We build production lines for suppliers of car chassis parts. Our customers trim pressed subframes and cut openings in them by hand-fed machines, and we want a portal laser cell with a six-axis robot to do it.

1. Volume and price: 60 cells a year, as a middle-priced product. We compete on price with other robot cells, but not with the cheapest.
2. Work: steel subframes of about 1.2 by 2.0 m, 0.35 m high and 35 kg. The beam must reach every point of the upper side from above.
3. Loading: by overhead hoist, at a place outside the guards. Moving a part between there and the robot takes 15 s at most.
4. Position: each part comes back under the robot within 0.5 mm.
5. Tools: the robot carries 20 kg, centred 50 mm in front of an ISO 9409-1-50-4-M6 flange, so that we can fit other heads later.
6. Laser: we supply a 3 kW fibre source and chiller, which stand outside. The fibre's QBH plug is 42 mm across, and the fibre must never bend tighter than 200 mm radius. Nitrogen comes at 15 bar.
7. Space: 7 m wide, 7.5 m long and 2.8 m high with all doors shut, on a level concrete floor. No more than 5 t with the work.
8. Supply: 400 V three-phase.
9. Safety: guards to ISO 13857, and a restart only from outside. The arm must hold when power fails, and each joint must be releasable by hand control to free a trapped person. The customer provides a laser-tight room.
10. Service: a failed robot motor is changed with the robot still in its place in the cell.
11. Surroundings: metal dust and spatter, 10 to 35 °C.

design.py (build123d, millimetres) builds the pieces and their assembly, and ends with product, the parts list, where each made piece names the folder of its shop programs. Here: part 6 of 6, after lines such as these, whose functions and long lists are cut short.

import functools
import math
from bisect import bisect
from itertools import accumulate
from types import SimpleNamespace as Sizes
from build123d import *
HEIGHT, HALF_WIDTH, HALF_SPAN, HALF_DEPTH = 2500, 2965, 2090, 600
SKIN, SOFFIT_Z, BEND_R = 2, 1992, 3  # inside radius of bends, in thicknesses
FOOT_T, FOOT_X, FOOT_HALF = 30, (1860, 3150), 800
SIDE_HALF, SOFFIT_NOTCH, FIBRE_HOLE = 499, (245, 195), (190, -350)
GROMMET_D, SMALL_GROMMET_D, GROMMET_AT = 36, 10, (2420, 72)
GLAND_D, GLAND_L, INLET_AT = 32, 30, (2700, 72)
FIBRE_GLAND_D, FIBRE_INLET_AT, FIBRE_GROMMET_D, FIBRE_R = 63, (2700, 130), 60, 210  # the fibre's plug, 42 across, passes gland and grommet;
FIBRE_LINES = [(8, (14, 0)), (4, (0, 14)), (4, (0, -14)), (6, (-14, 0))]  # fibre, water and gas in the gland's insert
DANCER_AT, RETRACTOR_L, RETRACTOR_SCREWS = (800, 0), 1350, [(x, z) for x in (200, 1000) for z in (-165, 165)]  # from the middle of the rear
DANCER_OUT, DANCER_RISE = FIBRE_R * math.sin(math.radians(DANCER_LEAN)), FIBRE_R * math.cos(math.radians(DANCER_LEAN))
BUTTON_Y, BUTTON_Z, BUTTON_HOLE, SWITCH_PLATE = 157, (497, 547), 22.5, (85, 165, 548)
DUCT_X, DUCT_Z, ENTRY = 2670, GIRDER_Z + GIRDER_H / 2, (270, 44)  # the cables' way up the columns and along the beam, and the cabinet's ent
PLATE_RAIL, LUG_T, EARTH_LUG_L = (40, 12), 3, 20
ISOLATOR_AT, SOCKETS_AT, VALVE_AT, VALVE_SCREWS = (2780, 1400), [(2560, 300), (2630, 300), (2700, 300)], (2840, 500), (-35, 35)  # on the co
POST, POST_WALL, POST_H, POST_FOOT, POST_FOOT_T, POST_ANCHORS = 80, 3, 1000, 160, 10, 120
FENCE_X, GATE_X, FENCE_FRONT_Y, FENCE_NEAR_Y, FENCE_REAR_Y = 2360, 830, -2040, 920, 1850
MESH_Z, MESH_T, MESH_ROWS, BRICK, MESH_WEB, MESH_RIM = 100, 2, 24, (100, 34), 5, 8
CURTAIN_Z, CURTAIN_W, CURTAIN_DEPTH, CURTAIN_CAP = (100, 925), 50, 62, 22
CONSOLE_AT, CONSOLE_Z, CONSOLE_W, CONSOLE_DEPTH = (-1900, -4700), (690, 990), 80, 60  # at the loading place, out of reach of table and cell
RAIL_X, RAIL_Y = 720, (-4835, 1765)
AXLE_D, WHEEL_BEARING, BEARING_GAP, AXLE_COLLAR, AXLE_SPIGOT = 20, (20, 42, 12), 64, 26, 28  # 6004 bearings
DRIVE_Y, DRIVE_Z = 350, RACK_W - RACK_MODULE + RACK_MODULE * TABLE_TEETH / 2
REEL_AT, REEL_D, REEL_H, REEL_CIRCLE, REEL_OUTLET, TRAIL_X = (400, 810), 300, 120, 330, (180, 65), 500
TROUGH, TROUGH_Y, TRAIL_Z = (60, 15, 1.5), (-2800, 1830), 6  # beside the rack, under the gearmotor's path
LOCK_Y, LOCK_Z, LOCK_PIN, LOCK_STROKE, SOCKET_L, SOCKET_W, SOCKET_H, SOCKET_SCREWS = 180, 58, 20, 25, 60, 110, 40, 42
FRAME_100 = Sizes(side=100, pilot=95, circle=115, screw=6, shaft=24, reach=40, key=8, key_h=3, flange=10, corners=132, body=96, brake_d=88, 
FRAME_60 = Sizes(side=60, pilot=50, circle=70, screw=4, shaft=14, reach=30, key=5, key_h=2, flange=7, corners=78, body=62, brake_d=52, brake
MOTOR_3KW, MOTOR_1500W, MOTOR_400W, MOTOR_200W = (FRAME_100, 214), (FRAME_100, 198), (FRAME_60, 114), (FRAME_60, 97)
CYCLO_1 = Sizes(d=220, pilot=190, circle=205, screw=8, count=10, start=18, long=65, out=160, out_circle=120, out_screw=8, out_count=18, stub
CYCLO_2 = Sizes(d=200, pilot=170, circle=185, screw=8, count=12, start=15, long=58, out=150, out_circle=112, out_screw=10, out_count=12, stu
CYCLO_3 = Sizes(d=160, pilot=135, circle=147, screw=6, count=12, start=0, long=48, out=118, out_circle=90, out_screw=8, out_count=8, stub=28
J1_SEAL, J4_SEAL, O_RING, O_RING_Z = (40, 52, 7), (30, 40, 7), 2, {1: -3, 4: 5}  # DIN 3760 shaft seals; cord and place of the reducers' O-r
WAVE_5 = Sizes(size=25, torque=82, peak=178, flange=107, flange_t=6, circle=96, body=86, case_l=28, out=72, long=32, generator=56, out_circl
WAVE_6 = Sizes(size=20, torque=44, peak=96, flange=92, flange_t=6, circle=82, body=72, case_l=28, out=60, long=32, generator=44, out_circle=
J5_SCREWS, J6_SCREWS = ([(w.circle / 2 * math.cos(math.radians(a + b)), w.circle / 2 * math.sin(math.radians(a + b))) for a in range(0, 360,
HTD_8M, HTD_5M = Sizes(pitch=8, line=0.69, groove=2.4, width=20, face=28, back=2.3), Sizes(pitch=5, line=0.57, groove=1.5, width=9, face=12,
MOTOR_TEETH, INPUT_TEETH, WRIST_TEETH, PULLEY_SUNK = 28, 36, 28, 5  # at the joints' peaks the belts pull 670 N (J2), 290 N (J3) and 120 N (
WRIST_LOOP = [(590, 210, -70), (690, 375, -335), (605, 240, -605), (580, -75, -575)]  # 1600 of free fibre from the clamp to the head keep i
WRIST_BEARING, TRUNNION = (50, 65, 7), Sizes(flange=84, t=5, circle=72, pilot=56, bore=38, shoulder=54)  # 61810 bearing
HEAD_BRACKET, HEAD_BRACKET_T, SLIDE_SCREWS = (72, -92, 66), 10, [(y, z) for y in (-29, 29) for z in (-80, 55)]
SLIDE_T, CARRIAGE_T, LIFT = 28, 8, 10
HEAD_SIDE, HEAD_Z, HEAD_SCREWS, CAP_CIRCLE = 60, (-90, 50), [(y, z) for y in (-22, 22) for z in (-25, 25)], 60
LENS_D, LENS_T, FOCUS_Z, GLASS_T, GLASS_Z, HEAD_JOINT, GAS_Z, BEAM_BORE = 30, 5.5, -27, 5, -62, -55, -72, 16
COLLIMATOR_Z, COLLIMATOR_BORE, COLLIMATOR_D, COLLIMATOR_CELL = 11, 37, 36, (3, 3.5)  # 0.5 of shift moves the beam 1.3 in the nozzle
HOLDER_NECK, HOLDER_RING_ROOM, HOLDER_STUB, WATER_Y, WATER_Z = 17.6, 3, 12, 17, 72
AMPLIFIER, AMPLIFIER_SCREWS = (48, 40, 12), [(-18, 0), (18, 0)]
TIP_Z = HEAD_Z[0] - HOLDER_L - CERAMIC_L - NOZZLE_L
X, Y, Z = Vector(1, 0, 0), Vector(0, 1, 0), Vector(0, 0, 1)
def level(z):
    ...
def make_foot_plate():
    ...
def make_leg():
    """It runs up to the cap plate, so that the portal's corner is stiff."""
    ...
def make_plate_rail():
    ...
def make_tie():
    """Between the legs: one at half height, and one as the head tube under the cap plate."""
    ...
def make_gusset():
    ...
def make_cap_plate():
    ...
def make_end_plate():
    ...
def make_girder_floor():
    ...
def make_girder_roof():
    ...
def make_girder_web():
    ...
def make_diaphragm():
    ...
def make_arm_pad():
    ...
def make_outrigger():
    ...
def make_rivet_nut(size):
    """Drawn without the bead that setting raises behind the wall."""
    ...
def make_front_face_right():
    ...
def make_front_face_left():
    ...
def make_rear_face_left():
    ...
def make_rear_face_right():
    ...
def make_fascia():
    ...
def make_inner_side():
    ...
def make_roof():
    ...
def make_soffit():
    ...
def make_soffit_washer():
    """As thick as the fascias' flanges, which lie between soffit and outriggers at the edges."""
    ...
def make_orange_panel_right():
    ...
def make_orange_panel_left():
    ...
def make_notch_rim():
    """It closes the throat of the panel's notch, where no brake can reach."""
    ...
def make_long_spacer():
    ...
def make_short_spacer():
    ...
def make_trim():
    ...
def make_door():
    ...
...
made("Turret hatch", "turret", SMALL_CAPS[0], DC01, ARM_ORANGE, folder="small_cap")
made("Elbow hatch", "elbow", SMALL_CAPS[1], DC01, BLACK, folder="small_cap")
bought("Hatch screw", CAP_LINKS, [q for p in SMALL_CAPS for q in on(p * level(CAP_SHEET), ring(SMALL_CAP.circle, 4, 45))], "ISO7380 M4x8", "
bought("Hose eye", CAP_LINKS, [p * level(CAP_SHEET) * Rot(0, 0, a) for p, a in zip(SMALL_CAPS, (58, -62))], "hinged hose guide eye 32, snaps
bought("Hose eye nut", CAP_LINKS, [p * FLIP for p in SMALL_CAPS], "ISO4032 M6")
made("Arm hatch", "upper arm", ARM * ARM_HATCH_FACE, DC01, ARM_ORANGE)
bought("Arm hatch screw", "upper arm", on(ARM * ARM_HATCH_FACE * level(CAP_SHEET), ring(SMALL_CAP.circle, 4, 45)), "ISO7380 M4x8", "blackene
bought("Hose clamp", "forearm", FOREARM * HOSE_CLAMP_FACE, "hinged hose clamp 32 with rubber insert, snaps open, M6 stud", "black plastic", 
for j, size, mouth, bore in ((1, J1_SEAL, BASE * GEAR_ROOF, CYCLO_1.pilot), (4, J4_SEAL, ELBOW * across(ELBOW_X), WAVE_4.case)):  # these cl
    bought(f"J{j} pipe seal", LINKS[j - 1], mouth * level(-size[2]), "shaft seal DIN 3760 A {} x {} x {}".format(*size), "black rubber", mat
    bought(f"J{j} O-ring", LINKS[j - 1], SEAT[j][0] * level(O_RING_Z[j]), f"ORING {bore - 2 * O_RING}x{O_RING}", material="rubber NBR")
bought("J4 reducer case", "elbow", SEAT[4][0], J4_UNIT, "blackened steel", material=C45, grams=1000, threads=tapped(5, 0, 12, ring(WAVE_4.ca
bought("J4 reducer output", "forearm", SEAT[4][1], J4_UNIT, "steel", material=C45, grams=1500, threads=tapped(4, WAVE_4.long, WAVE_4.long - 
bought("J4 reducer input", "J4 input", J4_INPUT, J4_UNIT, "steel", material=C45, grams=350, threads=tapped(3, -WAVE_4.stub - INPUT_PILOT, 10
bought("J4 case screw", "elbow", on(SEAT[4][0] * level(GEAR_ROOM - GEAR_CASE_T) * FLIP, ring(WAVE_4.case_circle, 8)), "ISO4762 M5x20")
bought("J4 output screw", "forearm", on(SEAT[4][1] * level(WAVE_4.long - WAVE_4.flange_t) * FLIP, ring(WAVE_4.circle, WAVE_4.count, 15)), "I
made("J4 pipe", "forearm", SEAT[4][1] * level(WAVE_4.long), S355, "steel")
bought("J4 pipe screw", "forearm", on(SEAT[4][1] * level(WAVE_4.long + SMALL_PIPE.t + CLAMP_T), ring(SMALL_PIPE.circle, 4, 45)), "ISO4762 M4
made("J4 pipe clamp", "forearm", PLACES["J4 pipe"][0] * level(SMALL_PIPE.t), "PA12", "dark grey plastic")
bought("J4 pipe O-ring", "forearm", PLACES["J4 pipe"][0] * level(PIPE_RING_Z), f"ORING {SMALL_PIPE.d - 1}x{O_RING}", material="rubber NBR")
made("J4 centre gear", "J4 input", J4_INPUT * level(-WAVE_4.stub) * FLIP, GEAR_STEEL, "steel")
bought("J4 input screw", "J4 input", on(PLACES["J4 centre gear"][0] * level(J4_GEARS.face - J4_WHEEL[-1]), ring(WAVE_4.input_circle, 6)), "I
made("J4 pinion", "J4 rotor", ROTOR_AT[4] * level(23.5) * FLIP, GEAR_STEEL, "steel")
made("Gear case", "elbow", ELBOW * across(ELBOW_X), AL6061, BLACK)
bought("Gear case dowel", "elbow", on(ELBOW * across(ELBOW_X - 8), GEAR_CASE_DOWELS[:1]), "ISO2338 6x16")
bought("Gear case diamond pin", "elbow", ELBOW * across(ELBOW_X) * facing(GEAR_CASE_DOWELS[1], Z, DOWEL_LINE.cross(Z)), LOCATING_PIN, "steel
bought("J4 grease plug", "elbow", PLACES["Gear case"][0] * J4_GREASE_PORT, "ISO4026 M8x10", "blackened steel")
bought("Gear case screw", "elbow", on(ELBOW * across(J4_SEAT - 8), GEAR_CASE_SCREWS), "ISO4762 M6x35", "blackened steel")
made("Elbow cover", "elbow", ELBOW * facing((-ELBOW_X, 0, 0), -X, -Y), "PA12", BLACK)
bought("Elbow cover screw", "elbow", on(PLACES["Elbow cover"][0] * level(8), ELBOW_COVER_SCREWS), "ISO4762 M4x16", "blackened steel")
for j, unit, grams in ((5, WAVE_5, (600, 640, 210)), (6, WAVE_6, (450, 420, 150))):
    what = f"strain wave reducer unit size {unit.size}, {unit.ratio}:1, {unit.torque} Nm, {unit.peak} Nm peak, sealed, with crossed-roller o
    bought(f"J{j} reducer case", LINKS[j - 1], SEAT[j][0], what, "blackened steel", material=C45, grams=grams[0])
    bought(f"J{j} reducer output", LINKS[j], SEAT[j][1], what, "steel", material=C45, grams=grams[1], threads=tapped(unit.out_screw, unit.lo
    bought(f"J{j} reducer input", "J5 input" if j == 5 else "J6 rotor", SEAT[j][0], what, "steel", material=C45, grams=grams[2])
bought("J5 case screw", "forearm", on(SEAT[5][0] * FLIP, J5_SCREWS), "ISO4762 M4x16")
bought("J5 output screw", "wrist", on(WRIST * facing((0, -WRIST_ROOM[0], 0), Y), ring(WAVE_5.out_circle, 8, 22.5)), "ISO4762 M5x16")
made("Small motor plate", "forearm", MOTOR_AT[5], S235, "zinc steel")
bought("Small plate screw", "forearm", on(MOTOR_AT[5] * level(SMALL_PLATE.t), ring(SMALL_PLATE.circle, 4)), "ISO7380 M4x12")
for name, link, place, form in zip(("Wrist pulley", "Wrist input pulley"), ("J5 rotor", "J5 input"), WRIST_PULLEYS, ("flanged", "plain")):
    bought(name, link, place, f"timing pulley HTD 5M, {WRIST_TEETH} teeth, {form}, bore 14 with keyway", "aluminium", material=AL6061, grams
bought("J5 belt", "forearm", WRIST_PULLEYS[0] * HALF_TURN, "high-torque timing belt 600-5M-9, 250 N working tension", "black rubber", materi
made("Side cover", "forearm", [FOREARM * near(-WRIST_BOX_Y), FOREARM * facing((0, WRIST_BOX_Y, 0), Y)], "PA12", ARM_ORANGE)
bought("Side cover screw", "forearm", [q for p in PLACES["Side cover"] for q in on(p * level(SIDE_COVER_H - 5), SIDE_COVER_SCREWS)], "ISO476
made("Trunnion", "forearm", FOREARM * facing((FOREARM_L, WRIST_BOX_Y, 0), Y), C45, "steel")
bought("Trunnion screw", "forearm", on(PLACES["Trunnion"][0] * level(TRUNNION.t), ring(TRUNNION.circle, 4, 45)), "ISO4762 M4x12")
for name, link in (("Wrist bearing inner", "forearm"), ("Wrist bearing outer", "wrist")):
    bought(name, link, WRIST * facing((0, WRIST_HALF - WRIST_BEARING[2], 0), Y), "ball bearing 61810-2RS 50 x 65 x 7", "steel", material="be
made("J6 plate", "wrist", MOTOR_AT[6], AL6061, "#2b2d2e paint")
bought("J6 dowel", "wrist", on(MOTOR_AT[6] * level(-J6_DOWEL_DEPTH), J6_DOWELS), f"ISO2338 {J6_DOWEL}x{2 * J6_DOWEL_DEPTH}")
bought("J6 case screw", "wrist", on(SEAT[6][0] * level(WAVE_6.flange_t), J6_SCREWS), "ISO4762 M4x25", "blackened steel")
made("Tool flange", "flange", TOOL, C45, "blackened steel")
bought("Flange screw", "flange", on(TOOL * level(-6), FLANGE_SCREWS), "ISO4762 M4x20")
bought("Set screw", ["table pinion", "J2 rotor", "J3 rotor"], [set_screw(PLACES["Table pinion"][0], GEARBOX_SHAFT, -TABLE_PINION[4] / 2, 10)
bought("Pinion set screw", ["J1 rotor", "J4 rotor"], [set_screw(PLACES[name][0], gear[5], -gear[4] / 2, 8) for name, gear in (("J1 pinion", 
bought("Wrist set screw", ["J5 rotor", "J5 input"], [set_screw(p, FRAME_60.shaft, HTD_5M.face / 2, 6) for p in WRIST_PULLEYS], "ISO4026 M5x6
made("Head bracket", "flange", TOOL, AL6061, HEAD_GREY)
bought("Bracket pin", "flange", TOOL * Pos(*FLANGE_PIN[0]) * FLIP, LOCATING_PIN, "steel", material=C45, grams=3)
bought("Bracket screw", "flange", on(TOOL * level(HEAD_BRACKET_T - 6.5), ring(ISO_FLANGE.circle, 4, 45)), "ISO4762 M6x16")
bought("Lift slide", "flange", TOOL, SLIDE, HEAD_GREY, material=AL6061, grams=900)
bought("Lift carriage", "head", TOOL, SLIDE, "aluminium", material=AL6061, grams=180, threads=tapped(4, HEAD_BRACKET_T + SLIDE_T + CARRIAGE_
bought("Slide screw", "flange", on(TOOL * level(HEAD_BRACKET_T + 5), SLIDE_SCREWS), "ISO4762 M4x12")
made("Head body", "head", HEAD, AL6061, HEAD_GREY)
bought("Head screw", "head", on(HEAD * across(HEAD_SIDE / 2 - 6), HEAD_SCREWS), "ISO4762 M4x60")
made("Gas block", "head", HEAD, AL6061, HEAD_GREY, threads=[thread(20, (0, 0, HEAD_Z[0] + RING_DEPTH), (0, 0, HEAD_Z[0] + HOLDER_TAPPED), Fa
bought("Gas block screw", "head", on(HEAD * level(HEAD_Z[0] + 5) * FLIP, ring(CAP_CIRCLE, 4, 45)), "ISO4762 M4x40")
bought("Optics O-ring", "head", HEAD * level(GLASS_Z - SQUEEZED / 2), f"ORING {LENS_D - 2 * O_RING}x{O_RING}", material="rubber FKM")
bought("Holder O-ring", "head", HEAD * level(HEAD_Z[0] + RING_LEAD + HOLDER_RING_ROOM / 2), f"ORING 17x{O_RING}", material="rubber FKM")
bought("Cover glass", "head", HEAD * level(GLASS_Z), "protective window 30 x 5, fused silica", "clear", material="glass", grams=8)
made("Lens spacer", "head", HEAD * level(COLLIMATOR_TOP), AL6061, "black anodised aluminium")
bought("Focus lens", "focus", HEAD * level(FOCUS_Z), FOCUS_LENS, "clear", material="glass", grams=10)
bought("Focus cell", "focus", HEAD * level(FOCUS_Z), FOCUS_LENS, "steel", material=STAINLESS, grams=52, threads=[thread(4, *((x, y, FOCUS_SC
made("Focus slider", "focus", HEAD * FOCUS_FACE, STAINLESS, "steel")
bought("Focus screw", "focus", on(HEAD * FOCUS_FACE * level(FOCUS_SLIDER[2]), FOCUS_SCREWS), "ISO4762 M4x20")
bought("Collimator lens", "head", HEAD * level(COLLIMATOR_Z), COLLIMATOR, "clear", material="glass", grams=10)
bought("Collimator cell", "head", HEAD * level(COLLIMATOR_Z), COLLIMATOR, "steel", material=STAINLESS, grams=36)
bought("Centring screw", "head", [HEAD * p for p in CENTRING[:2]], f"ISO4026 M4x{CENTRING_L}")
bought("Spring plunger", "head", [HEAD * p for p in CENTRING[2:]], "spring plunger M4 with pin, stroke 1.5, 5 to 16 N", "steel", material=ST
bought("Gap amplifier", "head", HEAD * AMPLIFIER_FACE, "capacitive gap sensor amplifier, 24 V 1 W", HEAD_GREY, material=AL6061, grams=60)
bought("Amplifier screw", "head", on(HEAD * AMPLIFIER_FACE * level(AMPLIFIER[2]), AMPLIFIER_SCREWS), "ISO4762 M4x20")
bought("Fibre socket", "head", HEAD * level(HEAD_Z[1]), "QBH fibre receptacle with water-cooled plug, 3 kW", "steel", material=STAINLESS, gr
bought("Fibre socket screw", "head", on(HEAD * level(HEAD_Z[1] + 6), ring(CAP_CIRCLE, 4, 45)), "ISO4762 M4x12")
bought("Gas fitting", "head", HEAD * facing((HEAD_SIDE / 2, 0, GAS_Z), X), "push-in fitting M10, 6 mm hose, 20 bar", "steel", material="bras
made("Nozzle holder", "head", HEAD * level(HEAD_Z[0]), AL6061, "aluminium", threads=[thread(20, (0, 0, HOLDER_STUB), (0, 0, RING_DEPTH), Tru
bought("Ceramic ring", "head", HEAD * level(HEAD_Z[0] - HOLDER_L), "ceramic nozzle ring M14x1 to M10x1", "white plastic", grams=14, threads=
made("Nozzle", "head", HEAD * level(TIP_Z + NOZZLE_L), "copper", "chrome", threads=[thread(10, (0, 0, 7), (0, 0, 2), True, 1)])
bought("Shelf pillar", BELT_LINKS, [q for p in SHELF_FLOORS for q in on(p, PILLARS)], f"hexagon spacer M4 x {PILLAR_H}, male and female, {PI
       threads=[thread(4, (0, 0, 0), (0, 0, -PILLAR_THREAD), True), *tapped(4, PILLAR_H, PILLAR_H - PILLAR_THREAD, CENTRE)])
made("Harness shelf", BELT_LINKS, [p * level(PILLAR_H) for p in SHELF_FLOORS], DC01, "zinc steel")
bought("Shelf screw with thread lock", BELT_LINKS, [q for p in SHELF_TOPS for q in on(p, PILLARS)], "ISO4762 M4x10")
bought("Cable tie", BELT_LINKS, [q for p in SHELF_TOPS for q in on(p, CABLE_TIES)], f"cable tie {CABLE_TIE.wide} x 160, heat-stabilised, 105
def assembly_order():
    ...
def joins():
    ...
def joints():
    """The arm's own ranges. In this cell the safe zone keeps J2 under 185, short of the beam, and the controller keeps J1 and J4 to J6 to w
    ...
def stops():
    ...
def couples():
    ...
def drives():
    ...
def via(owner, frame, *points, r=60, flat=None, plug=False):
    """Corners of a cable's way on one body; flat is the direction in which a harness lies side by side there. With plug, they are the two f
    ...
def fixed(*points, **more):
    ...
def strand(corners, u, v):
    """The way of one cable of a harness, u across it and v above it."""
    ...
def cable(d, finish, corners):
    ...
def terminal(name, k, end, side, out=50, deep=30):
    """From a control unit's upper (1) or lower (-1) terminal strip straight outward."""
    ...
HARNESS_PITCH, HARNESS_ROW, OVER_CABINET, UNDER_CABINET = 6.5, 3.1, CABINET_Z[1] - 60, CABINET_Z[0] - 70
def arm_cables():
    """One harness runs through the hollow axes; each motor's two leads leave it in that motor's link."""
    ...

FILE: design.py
def head_cables():
    """The fibre, its two cooling hoses, the gas hose and the head's lead go round the retractor's dancer, slide through two eyes outside the arm, and are held by the clamp on the forearm."""
    eyes, (x, y), (inlet_x, inlet_z), pale = [p * level(HOSE_EYE) for p in PLACES["Hose eye"] + PLACES["Hose clamp"]], (-v for v in FIBRE_HOLE), FIBRE_INLET_AT, "#d8d8d2 rubber"
    top, bottom, far, back = DUCT_Z + DANCER_AT[1] + DANCER_RISE, DUCT_Z + DANCER_AT[1] - DANCER_RISE, DANCER_AT[0] + FIBRE_R, y + 2 * DANCER_OUT
    hang = (fixed((x, back, bottom), (far, back, bottom), (far, y, top), r=FIBRE_R, flat=(0, DANCER_RISE, DANCER_OUT)) + fixed((x, y, top), (x, y, SOFFIT_Z - 56), r=FIBRE_R, flat=Y)
            + via("turret", eyes[0], (-156, 0, 0), (101, 0, 0), r=FIBRE_R) + via("elbow", eyes[1], (-210, 0, 0), (104, 0, 0), r=FIBRE_R) + via("forearm", eyes[2], (-6, 0, 0), (138, 0, 0), r=FIBRE_R)
            + via("forearm", FOREARM, *WRIST_LOOP[:2], r=FIBRE_R) + via("wrist", FOREARM, *WRIST_LOOP[2:], r=FIBRE_R))
    column = fixed((-inlet_x, y, inlet_z + 3 * FIBRE_R), (-inlet_x, y, top), r=FIBRE_R, flat=X)
    fibre, water, other, gas = (via("portal", FIBRE_GLAND, (*at, GLAND_L), (*at, y - HALF_DEPTH), r=FIBRE_R) for _, at in FIBRE_LINES)
    down = lambda side, end: via("head", HEAD, (0, side, 290), (0, side, HEAD_Z[1] + end), r=FIBRE_R)
    motor, amplifier = HEAD_BRACKET_T + SLIDE_T / 2, -(HEAD_SIDE + AMPLIFIER[2]) / 2
    return [cable(8, pale, fibre + strand(column + hang, 5, 0) + down(0, 86)),
            *(cable(4, pale, inlet + strand(column + hang, -0.5, 6.5 * side) + down(WATER_Y * side, WATER_Z)) for inlet, side in ((water, 1), (other, -1))),
            cable(6, pale, gas[:1] + fixed((gas[0].at.X, 500, inlet_z)) + via("portal", VALVE, (0, -300, 22), (0, -60, 22))),
            cable(6, pale, via("portal", VALVE, (0, 60, 22), (0, 200, 22)) + fixed((gas[0].at.X, y, 1200)) + strand(column + hang, -5.5, 0)[1:]
                  + via("head", HEAD, (30, 0, 290), (80, 0, 60), (80, 0, GAS_Z), (HEAD_SIDE / 2 + 18, 0, GAS_Z), r=30)),
            cable(5, pale, terminal("Height controller", 0, 1, 1, 80) + fixed((DUCT_X, -45, OVER_CABINET), (DUCT_X, -45, DUCT_Z + 60), (-DUCT_X, -45, DUCT_Z + 60), (-DUCT_X, y - 20, top - 8)) + strand(hang, -6, -8)
                  + via("flange", TOOL, (0, 290, motor), (0, HEAD_BRACKET[2] + 68, motor), r=60)),
            cable(4, pale, via("flange", TOOL, (-14, 110, motor), (amplifier, 110, motor), r=15) + via("head", HEAD, (0, amplifier, 80), (0, amplifier, AMPLIFIER[1] / 2), r=15)),
            cable(3, pale, via("head", HEAD, (0, amplifier, -AMPLIFIER[1] / 2), (0, amplifier, -95), (0, -24, -120), (0, -24, -155), (0, -10, -155), r=10))]  # to the ring that touches the nozzle


def field_cables():
    """To the curtains, the buttons, the console, the gas valve, and through the reel to the table."""
    (gx, gz), foot, out = GROMMET_AT, MESH_Z - 4, []
    to_left = lambda v: (terminal("Safety controller", 0, 1, 1, 60, 15 + 8 * v) + fixed((2770, 60 + 7 * v, 1200), (2770, 50 + 7 * v, 1720), (DUCT_X, 50 + 7 * v, OVER_CABINET))
                         + fixed((DUCT_X, 50 + 7 * v, DUCT_Z + 40), (-DUCT_X, 50 + 7 * v, DUCT_Z + 40), (-DUCT_X, 50 + 7 * v, UNDER_CABINET)))
    to_right = lambda v: terminal("Safety controller", 0, -1, 1, 60, 15 + 8 * v) + fixed((DUCT_X, 60 + 7 * v, 800), (DUCT_X, 50 + 7 * v, 460), (DUCT_X, 50 + 7 * v, UNDER_CABINET))
    for k, (side, start) in enumerate(((1, to_right), (-1, to_left))):
        for rear, gate in enumerate(GATES[2 * k:2 * k + 2]):
            y = 1 if rear else -1
            fence = ([(gx, 1000, foot), (gx, FENCE_REAR_Y + 50, foot), (GATE_X + 100, FENCE_REAR_Y + 50, foot)] if rear else [(gx, -1000, gz), (FENCE_X + 6, -1100, foot), (FENCE_X - 6, FENCE_FRONT_Y + 180, foot - 20)])
            points = [(2600, y * 500, gz + 10 * rear), (gx, y * 500, gz + 10 * rear), (gx, y * 750, gz + 10 * rear), *fence]
            out.append(cable(5, "#f0e400 rubber", start(rear) + fixed(*((side * x, y, z) for x, y, z in points), r=40)
                             + via("portal", gate, (POST / 2 + 30, -70 * side, 40), (POST / 2 + 30, 0, 40), (POST / 2 + 30, 0, CURTAIN_Z[0]), r=25)))
        for v, name in enumerate(("Reset button", "Stop button")):
            out.append(cable(5, "grey rubber", start(2 + v) + fixed((side * 2300, side * BUTTON_Y, UNDER_CABINET)) + via("portal", PLACES[name][k], (0, 0, -110), (0, 0, -45), r=30)))
    out.append(cable(5, "grey rubber", terminal("Motion controller", 0, 1, 1, 60, 15) + fixed((2770, -60, 1200), (2770, -60, 1720), (DUCT_X, -60, OVER_CABINET), (DUCT_X, -60, DUCT_Z + 40), (-2720, -60, DUCT_Z + 40), (-2720, -60, 700)) + via("portal", VALVE, (0, 0, 200), (0, 0, 84))))
    web, beside = -RAIL_X - 14, FENCE_REAR_Y + 58  # the console's lead follows the rear fence, and lies in the left rail's hollow
    out.append(cable(7, "grey rubber", to_left(4) + fixed((-2600, 480, gz - 6), (-gx, 480, gz - 6), (-gx, 750, gz - 6), (-gx - 7, 1000, foot - 8), (-gx - 7, beside, foot - 8), (-GATE_X + 40, beside, foot - 8), (web, RAIL_Y[1] + 40, 40), r=40)
                     + fixed((web, CONSOLE_AT[1], 40), (web - 90, CONSOLE_AT[1] - 20, 4), (CONSOLE_AT[0] + 200, CONSOLE_AT[1] - 60, 4), r=30) + via("portal", CONSOLE, (22, 30, 20), (22, CONSOLE_Z[0] - 18, 20), r=40)))
    trail = (fixed((DUCT_X, 0, 600), flat=X) + fixed((DUCT_X, 0, gz - 5), (DUCT_X, 500, gz - 5), (gx, 500, gz - 5), (gx, 850, gz - 5), (gx, 1000, foot - 14), (gx, beside, foot - 14), (GATE_X - 60, beside, foot - 14), r=32)
             + fixed((GATE_X - 200, FENCE_REAR_Y + 110, TRAIL_Z), (TRAIL_X, FENCE_REAR_Y + 110, TRAIL_Z))
             + fixed((TRAIL_X, FENCE_REAR_Y - 45, TRAIL_Z), flat=X) + via("table", Pos(TRAIL_X, REEL_AT[1], REEL_OUTLET[1]), (0, REEL_OUTLET[0] + 50, 0), (0, REEL_OUTLET[0], 0), flat=X))
    reel = REEL_AT[1] - REEL_D / 2 - 15
    leads = ((terminal("Small axis drive", 3, -1, 1, 60), 8, via("table", DRIVE, (reel - DRIVE_Y, 0, -200), (52, 0, -200))),
             (terminal("Small axis drive", 3, -1, -1, 60), 4.5, via("table", DRIVE, (reel - DRIVE_Y, 0, -233), (44, 0, -233))),
             (terminal("Motion controller", 0, -1, 1, 60), 4.5, via("table", LOCK, (reel - LOCK_Y, 22, -152), (400, 22, -152), (325, 22, -95), (280, 75, -95), (81, 75, -95), (81, 0, -95), (36, 0, -95), r=20)))
    for v, (start, d, on_table) in enumerate(leads):
        out += [cable(d, "grey rubber", start + fixed((2730, start[1].at.Y, start[1].at.Z - 60)) + strand(trail, (-6.5, 1, 6.5)[v], 0)), cable(d, "grey rubber", on_table)]
    return out


def cabinet_cables():
    link = lambda a, b, d=10, finish="black rubber": cable(d, finish, a + b[::-1])
    lug = lambda k, out: via(EARTHED[k], EARTHS[k], (EARTH_LUG_L, 0, 3.5), (EARTH_LUG_L + out, 0, 6), r=25)
    below = lambda y: fixed((DUCT_X, y, 470), (DUCT_X, y, UNDER_CABINET), r=30)
    drives_at = [("Main axis drive", k) for k in range(3)] + [("Small axis drive", k) for k in range(4)]
    blue, yellow, green, earth, (x, z) = "#2848a8 rubber", "#f0e400 rubber", "#2e8b3d rubber", "#7fb51f rubber", ISOLATOR_AT
    out = [cable(16, "black rubber", fixed((INLET_AT[0], HALF_DEPTH + GLAND_L, INLET_AT[1]), (INLET_AT[0], 450, INLET_AT[1]), (x, 555, z - 400), (x, 555, z - 36), r=100)),
           link(fixed((x, 555, z + 36), (x, 555, z + 160), (x - 130, 530, z + 160), (x - 130, 530, 220), (DUCT_X, 118, 220), (DUCT_X, 118, 470), r=60), terminal("Main switch", 0, -1, 1, 90), 16),
           link(terminal("Main switch", 0, 1, -1, 60), terminal("Contactor", 1, 1, 1, 60)), link(terminal("Contactor", 1, -1, 1, 60), terminal("Contactor", 0, -1, -1, 60)),
           link(terminal("Contactor", 0, 1, -1, 70) + fixed((2710, -170, 860), (2710, -268, 1200)), terminal("Main axis drive", 0, -1, -1, 60)),
           link(terminal("Main switch", 0, 1, 1, 60), terminal("Power supply", 0, -1, 1, 60), 6),
           link(terminal("Main switch", 0, -1, -1, 40), lug(0, 45), 5, earth), link(lug(1, 45) + below(92) + fixed((2730, 470, UNDER_CABINET)), lug(3, 80), 5, earth),
           link(lug(2, 45) + below(100) + fixed((2880, 330, UNDER_CABINET), (2880, 400, 900), (2925, 420, 900)) + via(DOORS[0], Pos(), (2940, 425, 740)), lug(4, 50), 5, earth),
           link(terminal("Power supply", 0, 1, 1, 40, 15), terminal("Battery unit", 0, 1, -1, 40, 15), 4, blue), link(terminal("Battery unit", 0, -1, -1, 75, 15), terminal("Safety controller", 0, -1, -1, 90, 40), 4, blue), link(terminal("Power supply", 0, 1, -1, 90), terminal("Motion controller", 0, 1, 1, 80), 4, blue),
           link(terminal("Power supply", 0, 1, 1, 80, 40), terminal("Height controller", 0, -1, 1), 4, blue), link(terminal("Safety controller", 0, 1, -1, 60), terminal("Main axis drive", 2, -1, 1, 60, 15), 4, yellow),
           link(terminal("Power supply", 0, 1, -1, 60, 15) + fixed((2740, 300, 1200), (2740, 300, 1640)), terminal(*drives_at[-1], 1, 1, 90, 45), 5, blue),
           link(terminal("Motion controller", 0, 1, -1, 60), terminal("Main axis drive", 0, -1, -1, 60, 45), 5, green)]
    out += [link(terminal("Safety controller", 0, -1, -1, 60, 15 + 10 * k), terminal("Contactor", k, 1, 1 - 2 * k, 40, 15), 4, yellow) for k in range(2)]
    for k, place in enumerate(SOCKETS):  # the pendant's, the laser source's and the door kit's
        for v, name, finish in ((-4, "Motion controller", "grey rubber"), (4, "Safety controller", yellow)):
            start = terminal(name, 0, -1, v // 4, 50, (20, 40, 48)[k])
            out.append(link(start + fixed((2750 + 20 * k, start[1].at.Y, 830)) + below(v - 40 - 20 * k) + fixed((2750 + 20 * k, 380, 300 + v)), via("portal", place, (0, v, -24), (0, v, -130)), 5, finish))
    for a, b in zip(drives_at, [*drives_at[1:], ("Height controller", 0)]):
        out.append(link(terminal(*a, -1, -1, 40, 45), terminal(*b, -1, -1, 40, 15), 5, green))  # EtherCAT and STO
        if b in drives_at:
            out.append(link(terminal(*a, -1, 1, 70, 20), terminal(*b, -1, 1, 70, 40)))  # the 400 V bus
            out.append(link(terminal(*a, 1, 1, 40, 45), terminal(*b, 1, -1, 40, 45), 5, blue))  # 24 V, and the brake board's lines
    return out


def cables():
    return arm_cables() + head_cables() + field_cables() + cabinet_cables()


def pose(seconds, *angles, **more):
    return {"move": {**{f"J{j + 1}": a for j, a in enumerate(angles)}, **more}, "seconds": seconds}


SHOW = [pose(0.8, 95, 23.5, 2, -48, -17, 46, lift=-9), pose(0.4, 68, 30.5, 2, -68, -21, 66), pose(0.5, 30, 42.5, -3, -18, -23, 22), pose(0.3, 10, 32, 3, 25, -15, -20, lift=9),
        pose(0.4, -15, 0, 0, 30, 60, 0), pose(0.6, -20, 0, -74, 32, 60, 66), pose(0.5, 29, 0, -71, 32, 62, 69), pose(0.3, 43, 0, -71, 31, 62, 67, lift=0), pose(0.3, 56, 0, -70, 31, 62, 67),
        pose(0.4, 50, 0, -105, 20, 60, 62, lift=9), {"move": {"lock": -LOCK_STROKE}, "seconds": 0.2}, {"move": {"table": -2000}, "seconds": 1.8}]
if __name__ == "__main__":
    assembly = Compound(children=[
        *copies("Foot plate", make_foot_plate()),  # Foot plate
        *copies("Leg", make_leg()),  # Leg
        *copies("Gusset", make_gusset()),  # Gusset
        *copies("Tie", make_tie()),  # Tie
        *copies("Head tube", make_tie()),  # Head tube
        *copies("Cap plate", make_cap_plate()),  # Cap plate
        *copies("Plate rail", make_plate_rail()),  # Plate rail
        *copies("Girder floor", make_girder_floor()),  # Girder floor
        *copies("Girder web", make_girder_web()),  # Girder web
        *copies("Girder roof", make_girder_roof()),  # Girder roof
        *copies("End plate", make_end_plate()),  # End plate
        *copies("Diaphragm", make_diaphragm()),  # Diaphragm
        *copies("Arm pad", make_arm_pad()),  # Arm pad
        *copies("Outrigger", make_outrigger()),  # Outrigger
        *copies("Beam rivet nut", make_rivet_nut(6)),  # Beam rivet nut
        *copies("Arm connector", make_arm_connector()),  # Arm connector
        *copies("Arm connector screw"),  # Arm connector screw
        *copies("Beam bolt"),  # Beam bolt
        *copies("Front face right", make_front_face_right()),  # Front face right
        *copies("Front face left", make_front_face_left()),  # Front face left
        *copies("Rear face left", make_rear_face_left()),  # Rear face left
        *copies("Rear face right", make_rear_face_right()),  # Rear face right
        *copies("Inner side", make_inner_side()),  # Inner side
        *copies("Fascia", make_fascia()),  # Fascia
        *copies("Roof", make_roof()),  # Roof
        *copies("Soffit", make_soffit()),  # Soffit
        *copies("Skin foot screw"),  # Skin foot screw
        *copies("Skin top screw"),  # Skin top screw
        *copies("Roof screw"),  # Roof screw
        *copies("Soffit screw"),  # Soffit screw
        *copies("Soffit washer", make_soffit_washer()),  # Soffit washer
        *copies("Mitre screw"),  # Mitre screw
        *copies("Mitre nut"),  # Mitre nut
        *copies("Orange panel right", make_orange_panel_right()),  # Orange panel right
        *copies("Orange panel left", make_orange_panel_left()),  # Orange panel left
        *copies("Notch rim", make_notch_rim()),  # Notch rim
        *copies("Long spacer", make_long_spacer()),  # Long spacer
        *copies("Short spacer", make_short_spacer()),  # Short spacer
        *copies("Panel screw"),  # Panel screw
        *copies("Trim", make_trim()),  # Trim
        *copies("Trim stud"),  # Trim stud
        *copies("Trim nut"),  # Trim nut
        *copies("Grommet", make_grommet()),  # Grommet
        *copies("Small grommet", make_grommet(SMALL_GROMMET_D)),  # Small grommet
        *copies("Cable gland", make_cable_gland(GLAND_D, 20.5, [(20, (0, 0))])),  # Cable gland
        *copies("Gland nut", make_gland_nut(GLAND_D)),  # Gland nut
        *copies("Fibre grommet", make_grommet(FIBRE_GROMMET_D)),  # Fibre grommet
        *copies("Fibre gland", make_cable_gland(FIBRE_GLAND_D, 52, FIBRE_LINES)),  # Fibre gland
        *copies("Fibre gland nut", make_gland_nut(FIBRE_GLAND_D)),  # Fibre gland nut
        *copies("Fibre retractor", make_fibre_retractor()),  # Fibre retractor
        *copies("Retractor screw"),  # Retractor screw
        *copies("Door", make_door()),  # Door
        *copies("Door rib", make_door_rib()),  # Door rib
        *copies("Door stop", make_door_stop()),  # Door stop
        *copies("Door post", make_door_post()),  # Door post
        *copies("Door stay", make_door_stay()),  # Door stay
        *copies("Hinge pin", make_hinge_pin()),  # Hinge pin
        *copies("Hinge socket", make_hinge_socket()),  # Hinge socket
        *copies("Latch housing", make_latch_housing()),  # Latch housing
        *copies("Latch handle", make_latch_handle()),  # Latch handle
        *copies("Latch cam", make_latch_cam()),  # Latch cam
        *copies("Cam washer"),  # Cam washer
        *copies("Cam screw"),  # Cam screw
        *copies("Latch screw"),  # Latch screw
        *copies("Switch plate", make_switch_plate()),  # Switch plate
        *copies("Reset button", make_button(26)),  # Reset button
        *copies("Stop button", make_button(40)),  # Stop button
        *copies("Button nut", make_ring_nut()),  # Button nut
        *copies("Cabinet", make_cabinet()),  # Cabinet
        *copies("Cabinet door", make_cabinet_door()),  # Cabinet door
        *copies("Gear plate", make_gear_plate()),  # Gear plate
        *copies("Gear plate screw"),  # Gear plate screw
        *copies("Main axis drive", make_control_unit("Main axis drive")),  # Main axis drive
        *copies("Small axis drive", make_control_unit("Small axis drive")),  # Small axis drive
        *copies("Height controller", make_control_unit("Height controller")),  # Height controller
        *copies("Motion controller", make_control_unit("Motion controller")),  # Motion controller
        *copies("Safety controller", make_control_unit("Safety controller")),  # Safety controller
        *copies("Power supply", make_control_unit("Power supply")),  # Power supply
        *copies("Contactor", make_control_unit("Contactor")),  # Contactor
        *copies("Main switch", make_control_unit("Main switch")),  # Main switch
        *copies("Battery unit", make_control_unit("Battery unit")),  # Battery unit
        *copies("Plate rivet nut", make_rivet_nut(5)),  # Plate rivet nut
        *copies("Control gear screw"),  # Control gear screw
        *copies("Earth stud"),  # Earth stud
        *copies("Earth lug", make_earth_lug()),  # Earth lug
        *copies("Earth lock washer", make_earth_lock_washer()),  # Earth lock washer
        *copies("Earth nut"),  # Earth nut
        *copies("Isolator handle", make_isolator_handle()),  # Isolator handle
        *copies("Isolator", make_isolator()),  # Isolator

        *copies("Panel socket", make_panel_socket()),  # Panel socket
        *copies("Socket nut", make_ring_nut()),  # Socket nut
        *copies("Gas valve", make_gas_valve()),  # Gas valve
        *copies("Valve screw"),  # Valve screw
        *copies("Post", make_post()),  # Post
        *copies("Curtain post", make_curtain_post()),  # Curtain post
        *copies("Post foot", make_post_foot()),  # Post foot
        *copies("Post cap", make_post_cap()),  # Post cap
        *copies("Front mesh", make_front_mesh()),  # Front mesh
        *copies("Side mesh", make_side_mesh()),  # Side mesh
        *copies("Rear mesh", make_rear_mesh()),  # Rear mesh
        *copies("Front infill", make_front_infill()),  # Front infill
        *copies("Rear infill", make_rear_infill()),  # Rear infill
        *copies("Light curtain", make_light_curtain()),  # Light curtain
        *copies("Curtain window", make_curtain_window()),  # Curtain window
        *copies("Curtain cap", make_curtain_cap()),  # Curtain cap
        *copies("Curtain screw"),  # Curtain screw
        *copies("Post rivet nut", make_rivet_nut(5)),  # Post rivet nut
        *copies("Console post", make_console_post()),  # Console post
        *copies("Console", make_console()),  # Console
        *copies("Console stop", make_console_button(40)),  # Console stop
        *copies("Console button", make_console_button(26)),  # Console button
        *copies("Console key", make_console_key()),  # Console key
        *copies("Console screw"),  # Console screw
        *copies("Console rivet nut", make_rivet_nut(5)),  # Console rivet nut
        *copies("Rail", make_rail()),  # Rail
        *copies("End stop", make_end_stop()),  # End stop
        *copies("End stop screw"),  # End stop screw
        *copies("Buffer", make_buffer()),  # Buffer
        *copies("Rack", make_rack()),  # Rack
        *copies("Rack bracket", make_rack_bracket()),  # Rack bracket
        *copies("Rack screw"),  # Rack screw
        *copies("Cable trough", make_cable_trough()),  # Cable trough
        *copies("Cable anchor", make_cable_anchor()),  # Cable anchor
        *copies("Lock socket", make_lock_socket()),  # Lock socket
        *copies("Lock socket screw"),  # Lock socket screw
        *copies("Deck", make_deck()),  # Deck
        *copies("Side bar", make_side_bar()),  # Side bar
        *copies("Cross tube", make_cross_tube()),  # Cross tube
        *copies("Drive bracket", make_drive_bracket()),  # Drive bracket
        *copies("Axle", make_axle()),  # Axle
        *copies("Wheel", make_wheel()),  # Wheel
        *copies("Floating wheel", make_floating_wheel()),  # Floating wheel
        *copies("Wheel bearing inner", make_bearing_ring(WHEEL_BEARING, False, 27)),  # Wheel bearing inner
        *copies("Wheel bearing outer", make_bearing_ring(WHEEL_BEARING, True, 27)),  # Wheel bearing outer
        *copies("Wheel spacer", make_wheel_spacer()),  # Wheel spacer
        *copies("End washer", make_end_washer()),  # End washer
        *copies("Axle screw"),  # Axle screw
        *copies("Table gearmotor", make_gearmotor()),  # Table gearmotor
        *copies("Table gearmotor shaft", make_gearmotor_shaft()),  # Table gearmotor shaft
        *copies("Table pinion", make_table_pinion()),  # Table pinion
        *copies("Pinion guard", make_pinion_guard()),  # Pinion guard
        *copies("Guard screw"),  # Guard screw
        *copies("Cable reel", make_cable_reel()),  # Cable reel
        *copies("Reel screw"),  # Reel screw
        *copies("Lock solenoid", make_lock_solenoid()),  # Lock solenoid
        *copies("Lock pin", make_lock_pin()),  # Lock pin
        *copies("Table drive screw"),  # Table drive screw
        *copies("Fixture plate", make_fixture_plate()),  # Fixture plate
        *copies("Fixture pin"),  # Fixture pin
        *copies("Diamond pin", make_diamond_pin()),  # Diamond pin
        *copies("Fixture screw"),  # Fixture screw
        *copies("Tall post", make_tall_post()),  # Tall post
        *copies("Short post", make_short_post()),  # Short post
        *copies("Rest pad", make_rest_pad()),  # Rest pad
        *copies("Bridge", make_bridge()),  # Bridge
        *copies("Support screw"),  # Support screw
        *copies("Handle", make_handle()),  # Handle
        *copies("Handle screw"),  # Handle screw
        *copies("Subframe", make_subframe()),  # Subframe
        *copies("Base", make_base()),  # Base
        *copies("Turret", make_turret()),  # Turret
        *copies("Upper arm", make_upper_arm()),  # Upper arm
        *copies("Elbow", make_elbow()),  # Elbow
        *copies("Forearm", make_forearm()),  # Forearm
        *copies("Wrist", make_wrist()),  # Wrist
        *copies("Base bolt"),  # Base bolt
        *copies("Base dowel"),  # Base dowel
        *copies("Base diamond pin", make_base_diamond_pin()),  # Base diamond pin
        *copies("Grease plug", make_grease_plug()),  # Grease plug
        *copies("Breather", make_grease_plug()),  # Breather
        *copies("Box plate", make_box_plate()),  # Box plate
        *copies("Box plate screw"),  # Box plate screw
        *copies("Box blanking screw"),  # Box blanking screw
        *copies("Board standoff"),  # Board standoff
        *copies("Brake board", make_brake_board()),  # Brake board
        *copies("Board screw"),  # Board screw
        *copies("J1 stator", make_stator(MOTOR_3KW)),  # J1 stator
        *copies("J1 rotor", make_rotor(MOTOR_3KW)),  # J1 rotor
        *copies("J1 brake", make_brake(MOTOR_3KW)),  # J1 brake
        *copies("J1 encoder", make_encoder(MOTOR_3KW)),  # J1 encoder
        *copies("J1 motor screw"),  # J1 motor screw
        *copies("J2 stator", make_stator(MOTOR_3KW)),  # J2 stator
        *copies("J2 rotor", make_rotor(MOTOR_3KW)),  # J2 rotor
        *copies("J2 brake", make_brake(MOTOR_3KW)),  # J2 brake
        *copies("J2 encoder", make_encoder(MOTOR_3KW)),  # J2 encoder
        *copies("J2 motor screw"),  # J2 motor screw
        *copies("J3 stator", make_stator(MOTOR_1500W)),  # J3 stator
        *copies("J3 rotor", make_rotor(MOTOR_1500W)),  # J3 rotor
        *copies("J3 brake", make_brake(MOTOR_1500W)),  # J3 brake
        *copies("J3 encoder", make_encoder(MOTOR_1500W)),  # J3 encoder
        *copies("J3 motor screw"),  # J3 motor screw
        *copies("J4 stator", make_stator(MOTOR_400W)),  # J4 stator
        *copies("J4 rotor", make_rotor(MOTOR_400W)),  # J4 rotor
        *copies("J4 brake", make_brake(MOTOR_400W)),  # J4 brake
        *copies("J4 encoder", make_encoder(MOTOR_400W)),  # J4 encoder
        *copies("J4 motor screw"),  # J4 motor screw
        *copies("J5 stator", make_stator(MOTOR_400W)),  # J5 stator
        *copies("J5 rotor", make_rotor(MOTOR_400W)),  # J5 rotor
        *copies("J5 brake", make_brake(MOTOR_400W)),  # J5 brake
        *copies("J5 encoder", make_encoder(MOTOR_400W)),  # J5 encoder
        *copies("J5 motor screw"),  # J5 motor screw
        *copies("J6 stator", make_stator(MOTOR_200W)),  # J6 stator
        *copies("J6 rotor", make_rotor(MOTOR_200W)),  # J6 rotor
        *copies("J6 brake", make_brake(MOTOR_200W)),  # J6 brake
        *copies("J6 encoder", make_encoder(MOTOR_200W)),  # J6 encoder
        *copies("J6 motor screw"),  # J6 motor screw
        *copies("J1 reducer case", make_cyclo_case(CYCLO_1)),  # J1 reducer case
        *copies("J1 reducer output", make_cyclo_output(CYCLO_1)),  # J1 reducer output
        *copies("J1 reducer input", make_cyclo_input(CYCLO_1)),  # J1 reducer input
        *copies("J1 case screw"),  # J1 case screw
        *copies("J1 output screw"),  # J1 output screw
        *copies("J1 pipe screw"),  # J1 pipe screw
        *copies("J1 input screw"),  # J1 input screw
        *copies("J2 reducer case", make_cyclo_case(CYCLO_2)),  # J2 reducer case
        *copies("J2 reducer output", make_cyclo_output(CYCLO_2)),  # J2 reducer output
        *copies("J2 reducer input", make_cyclo_input(CYCLO_2)),  # J2 reducer input
        *copies("J2 case screw"),  # J2 case screw
        *copies("J2 output screw"),  # J2 output screw
        *copies("J2 pipe screw"),  # J2 pipe screw
        *copies("J2 input screw"),  # J2 input screw
        *copies("J3 reducer case", make_cyclo_case(CYCLO_3)),  # J3 reducer case
        *copies("J3 reducer output", make_cyclo_output(CYCLO_3)),  # J3 reducer output
        *copies("J3 reducer input", make_cyclo_input(CYCLO_3)),  # J3 reducer input
        *copies("J3 case screw"),  # J3 case screw
        *copies("J3 output screw"),  # J3 output screw
        *copies("J3 pipe screw"),  # J3 pipe screw
        *copies("J3 input screw"),  # J3 input screw
        *copies("Long pipe", make_long_pipe()),  # Long pipe
        *copies("Short pipe", make_short_pipe()),  # Short pipe
        *copies("Pipe clamp", make_pipe_clamp()),  # Pipe clamp
        *copies("Pipe O-ring"),  # Pipe O-ring
        *copies("J1 pinion", make_j1_pinion()),  # J1 pinion
        *copies("J1 centre gear", make_j1_centre_gear()),  # J1 centre gear
        *copies("Big motor plate", make_big_motor_plate()),  # Big motor plate
        *copies("Big plate screw"),  # Big plate screw
        *copies("Motor pulley", make_pulley(HTD_8M, MOTOR_TEETH, FRAME_100)),  # Motor pulley
        *copies("Input pulley", make_pulley(HTD_8M, INPUT_TEETH)),  # Input pulley
        *copies("J2 belt", make_belt(HTD_8M, MOTOR_TEETH, INPUT_TEETH, J2_BELT)),  # J2 belt
        *copies("J3 belt", make_belt(HTD_8M, MOTOR_TEETH, INPUT_TEETH, J3_BELT)),  # J3 belt
        *copies("J2 coupling", make_j2_coupling()),  # J2 coupling
        *copies("Coupling screw"),  # Coupling screw
        *copies("Turret cover", make_turret_cover()),  # Turret cover
        *copies("Arm cover", make_arm_cover()),  # Arm cover
        *copies("Belt cover screw"),  # Belt cover screw
        *copies("Big cap", make_big_cap()),  # Big cap
        *copies("Big cap screw"),  # Big cap screw
        *copies("Turret hatch", make_small_cap()),  # Turret hatch
        *copies("Elbow hatch", make_small_cap()),  # Elbow hatch
        *copies("Hatch screw"),  # Hatch screw
        *copies("Hose eye", make_hose_eye()),  # Hose eye
        *copies("Hose eye nut"),  # Hose eye nut
        *copies("Arm hatch", make_arm_hatch()),  # Arm hatch
        *copies("Arm hatch screw"),  # Arm hatch screw
        *copies("Hose clamp", make_hose_eye()),  # Hose clamp
        *copies("J1 pipe seal", make_shaft_seal(J1_SEAL)),  # J1 pipe seal
        *copies("J1 O-ring"),  # J1 O-ring
        *copies("J4 pipe seal", make_shaft_seal(J4_SEAL)),  # J4 pipe seal
        *copies("J4 O-ring"),  # J4 O-ring
        *copies("J4 reducer case", make_j4_case()),  # J4 reducer case
        *copies("J4 reducer output", make_j4_output()),  # J4 reducer output
        *copies("J4 reducer input", make_j4_input()),  # J4 reducer input
        *copies("J4 case screw"),  # J4 case screw
        *copies("J4 output screw"),  # J4 output screw
        *copies("J4 pipe", make_j4_pipe()),  # J4 pipe
        *copies("J4 pipe screw"),  # J4 pipe screw
        *copies("J4 pipe clamp", make_j4_pipe_clamp()),  # J4 pipe clamp
        *copies("J4 pipe O-ring"),  # J4 pipe O-ring
        *copies("J4 centre gear", make_j4_centre_gear()),  # J4 centre gear
        *copies("J4 input screw"),  # J4 input screw
        *copies("J4 pinion", make_j4_pinion()),  # J4 pinion
        *copies("Gear case", make_gear_case()),  # Gear case
        *copies("Gear case dowel"),  # Gear case dowel
        *copies("Gear case diamond pin", make_relieved_pin()),  # Gear case diamond pin
        *copies("J4 grease plug"),  # J4 grease plug
        *copies("Gear case screw"),  # Gear case screw
        *copies("Elbow cover", make_elbow_cover()),  # Elbow cover
        *copies("Elbow cover screw"),  # Elbow cover screw
        *copies("J5 reducer case", make_wave_case(WAVE_5, J5_SCREWS)),  # J5 reducer case
        *copies("J5 reducer output", make_wave_output(WAVE_5)),  # J5 reducer output
        *copies("J5 reducer input", make_wave_input(WAVE_5, True)),  # J5 reducer input
        *copies("J6 reducer case", make_wave_case(WAVE_6, J6_SCREWS)),  # J6 reducer case
        *copies("J6 reducer output", make_wave_output(WAVE_6)),  # J6 reducer output
        *copies("J6 reducer input", make_wave_input(WAVE_6, False)),  # J6 reducer input
        *copies("J5 case screw"),  # J5 case screw
        *copies("J5 output screw"),  # J5 output screw
        *copies("Small motor plate", make_small_motor_plate()),  # Small motor plate
        *copies("Small plate screw"),  # Small plate screw
        *copies("Wrist pulley", make_pulley(HTD_5M, WRIST_TEETH, FRAME_60)),  # Wrist pulley
        *copies("Wrist input pulley", make_pulley(HTD_5M, WRIST_TEETH, FRAME_60, flanged=False)),  # Wrist input pulley
        *copies("J5 belt", make_belt(HTD_5M, WRIST_TEETH, WRIST_TEETH, J5_BELT)),  # J5 belt
        *copies("Side cover", make_side_cover()),  # Side cover
        *copies("Side cover screw"),  # Side cover screw
        *copies("Trunnion", make_trunnion()),  # Trunnion
        *copies("Trunnion screw"),  # Trunnion screw
        *copies("Wrist bearing inner", make_bearing_ring(WRIST_BEARING, False, 56)),  # Wrist bearing inner
        *copies("Wrist bearing outer", make_bearing_ring(WRIST_BEARING, True, 56)),  # Wrist bearing outer
        *copies("J6 plate", make_j6_plate()),  # J6 plate
        *copies("J6 dowel"),  # J6 dowel
        *copies("J6 case screw"),  # J6 case screw
        *copies("Tool flange", make_tool_flange()),  # Tool flange
        *copies("Flange screw"),  # Flange screw
        *copies("Set screw"),  # Set screw
        *copies("Pinion set screw"),  # Pinion set screw
        *copies("Wrist set screw"),  # Wrist set screw
        *copies("Head bracket", make_head_bracket()),  # Head bracket
        *copies("Bracket pin", make_relieved_pin()),  # Bracket pin
        *copies("Bracket screw"),  # Bracket screw
        *copies("Lift slide", make_lift_slide()),  # Lift slide
        *copies("Lift carriage", make_lift_carriage()),  # Lift carriage
        *copies("Slide screw"),  # Slide screw
        *copies("Head body", make_head_body()),  # Head body
        *copies("Head screw"),  # Head screw
        *copies("Gas block", make_gas_block()),  # Gas block
        *copies("Gas block screw"),  # Gas block screw
        *copies("Optics O-ring"),  # Optics O-ring
        *copies("Holder O-ring"),  # Holder O-ring
        *copies("Cover glass", make_cover_glass()),  # Cover glass
        *copies("Lens spacer", make_lens_spacer()),  # Lens spacer
        *copies("Focus lens", make_lens()),  # Focus lens
        *copies("Focus cell", make_focus_cell()),  # Focus cell
        *copies("Focus slider", make_focus_slider()),  # Focus slider
        *copies("Focus screw"),  # Focus screw
        *copies("Collimator lens", make_lens()),  # Collimator lens
        *copies("Collimator cell", make_lens_cell(COLLIMATOR_D, COLLIMATOR_CELL, LENS_D - 3)),  # Collimator cell
        *copies("Centring screw"),  # Centring screw
        *copies("Spring plunger", make_spring_plunger()),  # Spring plunger
        *copies("Gap amplifier", make_gap_amplifier()),  # Gap amplifier
        *copies("Amplifier screw"),  # Amplifier screw
        *copies("Fibre socket", make_fibre_socket()),  # Fibre socket
        *copies("Fibre socket screw"),  # Fibre socket screw
        *copies("Gas fitting", make_gas_fitting()),  # Gas fitting
        *copies("Nozzle holder", make_nozzle_holder()),  # Nozzle holder
        *copies("Ceramic ring", make_ceramic_ring()),  # Ceramic ring
        *copies("Nozzle", make_nozzle()),  # Nozzle
        *copies("Shelf pillar", make_shelf_pillar()),  # Shelf pillar
        *copies("Harness shelf", make_harness_shelf()),  # Harness shelf
        *copies("Shelf screw with thread lock"),  # Shelf screw with thread lock
        *copies("Cable tie", make_cable_tie()),  # Cable tie
    ])

    product = {
        "name": "Portal laser cell with an inverted six-axis arm",
        "yearly": 60,

        "pieces": PIECES,
        "bodies": {name: [copy for copy, owner in BODY_OF.items() if owner == name] for name in dict.fromkeys(BODY_OF.values())},
        "joins": joins(),
        "joints": joints(),
        "stops": stops(),
        "couples": couples(),
        "drives": drives(),
        "tools": [{"on": "Tool flange-1", "at": point(TOOL, 0, 0, 50), "payload_kg": 20}],
        # 400 V 3~: mains lead (5 x 6 mm2), lockable isolator, 20 A breaker with residual current trip, two safety contactors in series, then the bus (4 x 2.5 mm2) of the seven servo drives, all in the IP54 cabinet.
        # Earth: the mains lead's core to its stud on the gear plate, which the frame carries; bonds to the isolator's face and the door; arm and table by their motor leads, each with core and braid.
        # 24 V 20 A: power supply (behind the breaker) to the motion and height controllers, to the drives' logic and brake outputs, and through the battery unit to the safety controller.
        # Battery unit: its timer ends the supply 30 min after the mains goes, so that a nightly shutdown doesn't drain it.
        # Each drive is set to its own motor, rated / peak; the peaks hold each joint to its own peak torque, and each motor's heat sensor trips its drive through the encoder's lead.
        #   Main axis drives, 4 x 1 mm2 and a brake pair: J1 6 / 16 A, J2 6 / 15 A, J3 3 / 6.4 A. Small axis drives, 4 x 0.75 mm2 and a brake pair: J4 1.1 / 2.5 A, J5 1.1 / 2.3 A, J6 0.55 / 1.2 A.
        #   Table: small axis drive, 2 / 5.4 A; a braided, spatter-proof reeling cable 4 x 1 mm2 with a brake pair, tied along the fence and then in its trough.
        #   Each drive has a chopper and a braking resistor of its own, for 2 kJ a stop (main axes) or 0.3 kJ.
        # Each encoder has a shielded lead to its drive. In the arm each lead is loose, greased ETFE cores in a braid, held at its plugs and on the shelves over the J2 and J3 belts, and cut with 30 of slack at each joint.
        # Brake board: 24 V from the safety controller's relay, only while the console's key is turned to "release"; it then feeds a brake line (0.9 A) while its sunk button is held.
        #   Its 3.6 V cell feeds the encoders (0.36 mA in all, ten months without mains) on the arm's side of the arm connector.
        # Lift slide and gap sensor: height controller, by the head's lead. Lock solenoid, its switch and the gas valve: motion controller's I/O.
        # Stop buttons (both columns, console, pendant): the safety controller opens the laser's interlock at once; the drives brake on their path and hold until the brakes have shut (SS1); STO and both contactors drop after 0.5 s.
        # Light curtains: the same stop for laser and arm, without the contactors. They are never muted: the table trips the front one at every pass, and it stays tripped.
        # Table: its STO is lifted only while a hold-to-run button on the console is held, with the arm stopped and the beam off; the operator stands 1.1 m from the track and sees all of it.
        # Reset: only at the station outside the room's door, with its key in, the door shut and the table locked. The columns' buttons start nothing: whoever has been in the cell presses one as he leaves, and has 30 s to reset outside the door.
        # Safe zone, from the drives' safe positions: arm and head keep 100 under the soffit (J2 to 185), inside x = +-1900, and 500 inside both curtains.
        # Pendant, laser source, door kit, chiller and gas stand outside: three sockets on the right column's back, fibre and hoses through the left one's.
        # The low fence doesn't hold a class 4 beam: the cell stands in a laser-tight room, whose door switch and key give the same stop as the curtains.
        "cables": cables(),
        "order": assembly_order(),
        "show": SHOW,
        "stands": False,
        "mounted": every("Foot plate") + every("Rail") + every("Rack bracket") + every("Cable anchor") + every("Cable trough") + every("Post foot"),  # the floor's anchors, rail clips and grout are left out
        "spec": {"size": [2 * FOOT_X[1], None, HEIGHT], "grams": 3800000, "volts": 400,
                 "flows": [{"of": "nitrogen", "bar": 15, "in": point(HEAD, HEAD_SIDE / 2 + 15, 0, GAS_Z), "out": point(HEAD, 0, 0, TIP_Z + 2), "bore": 1.5}]},
    }
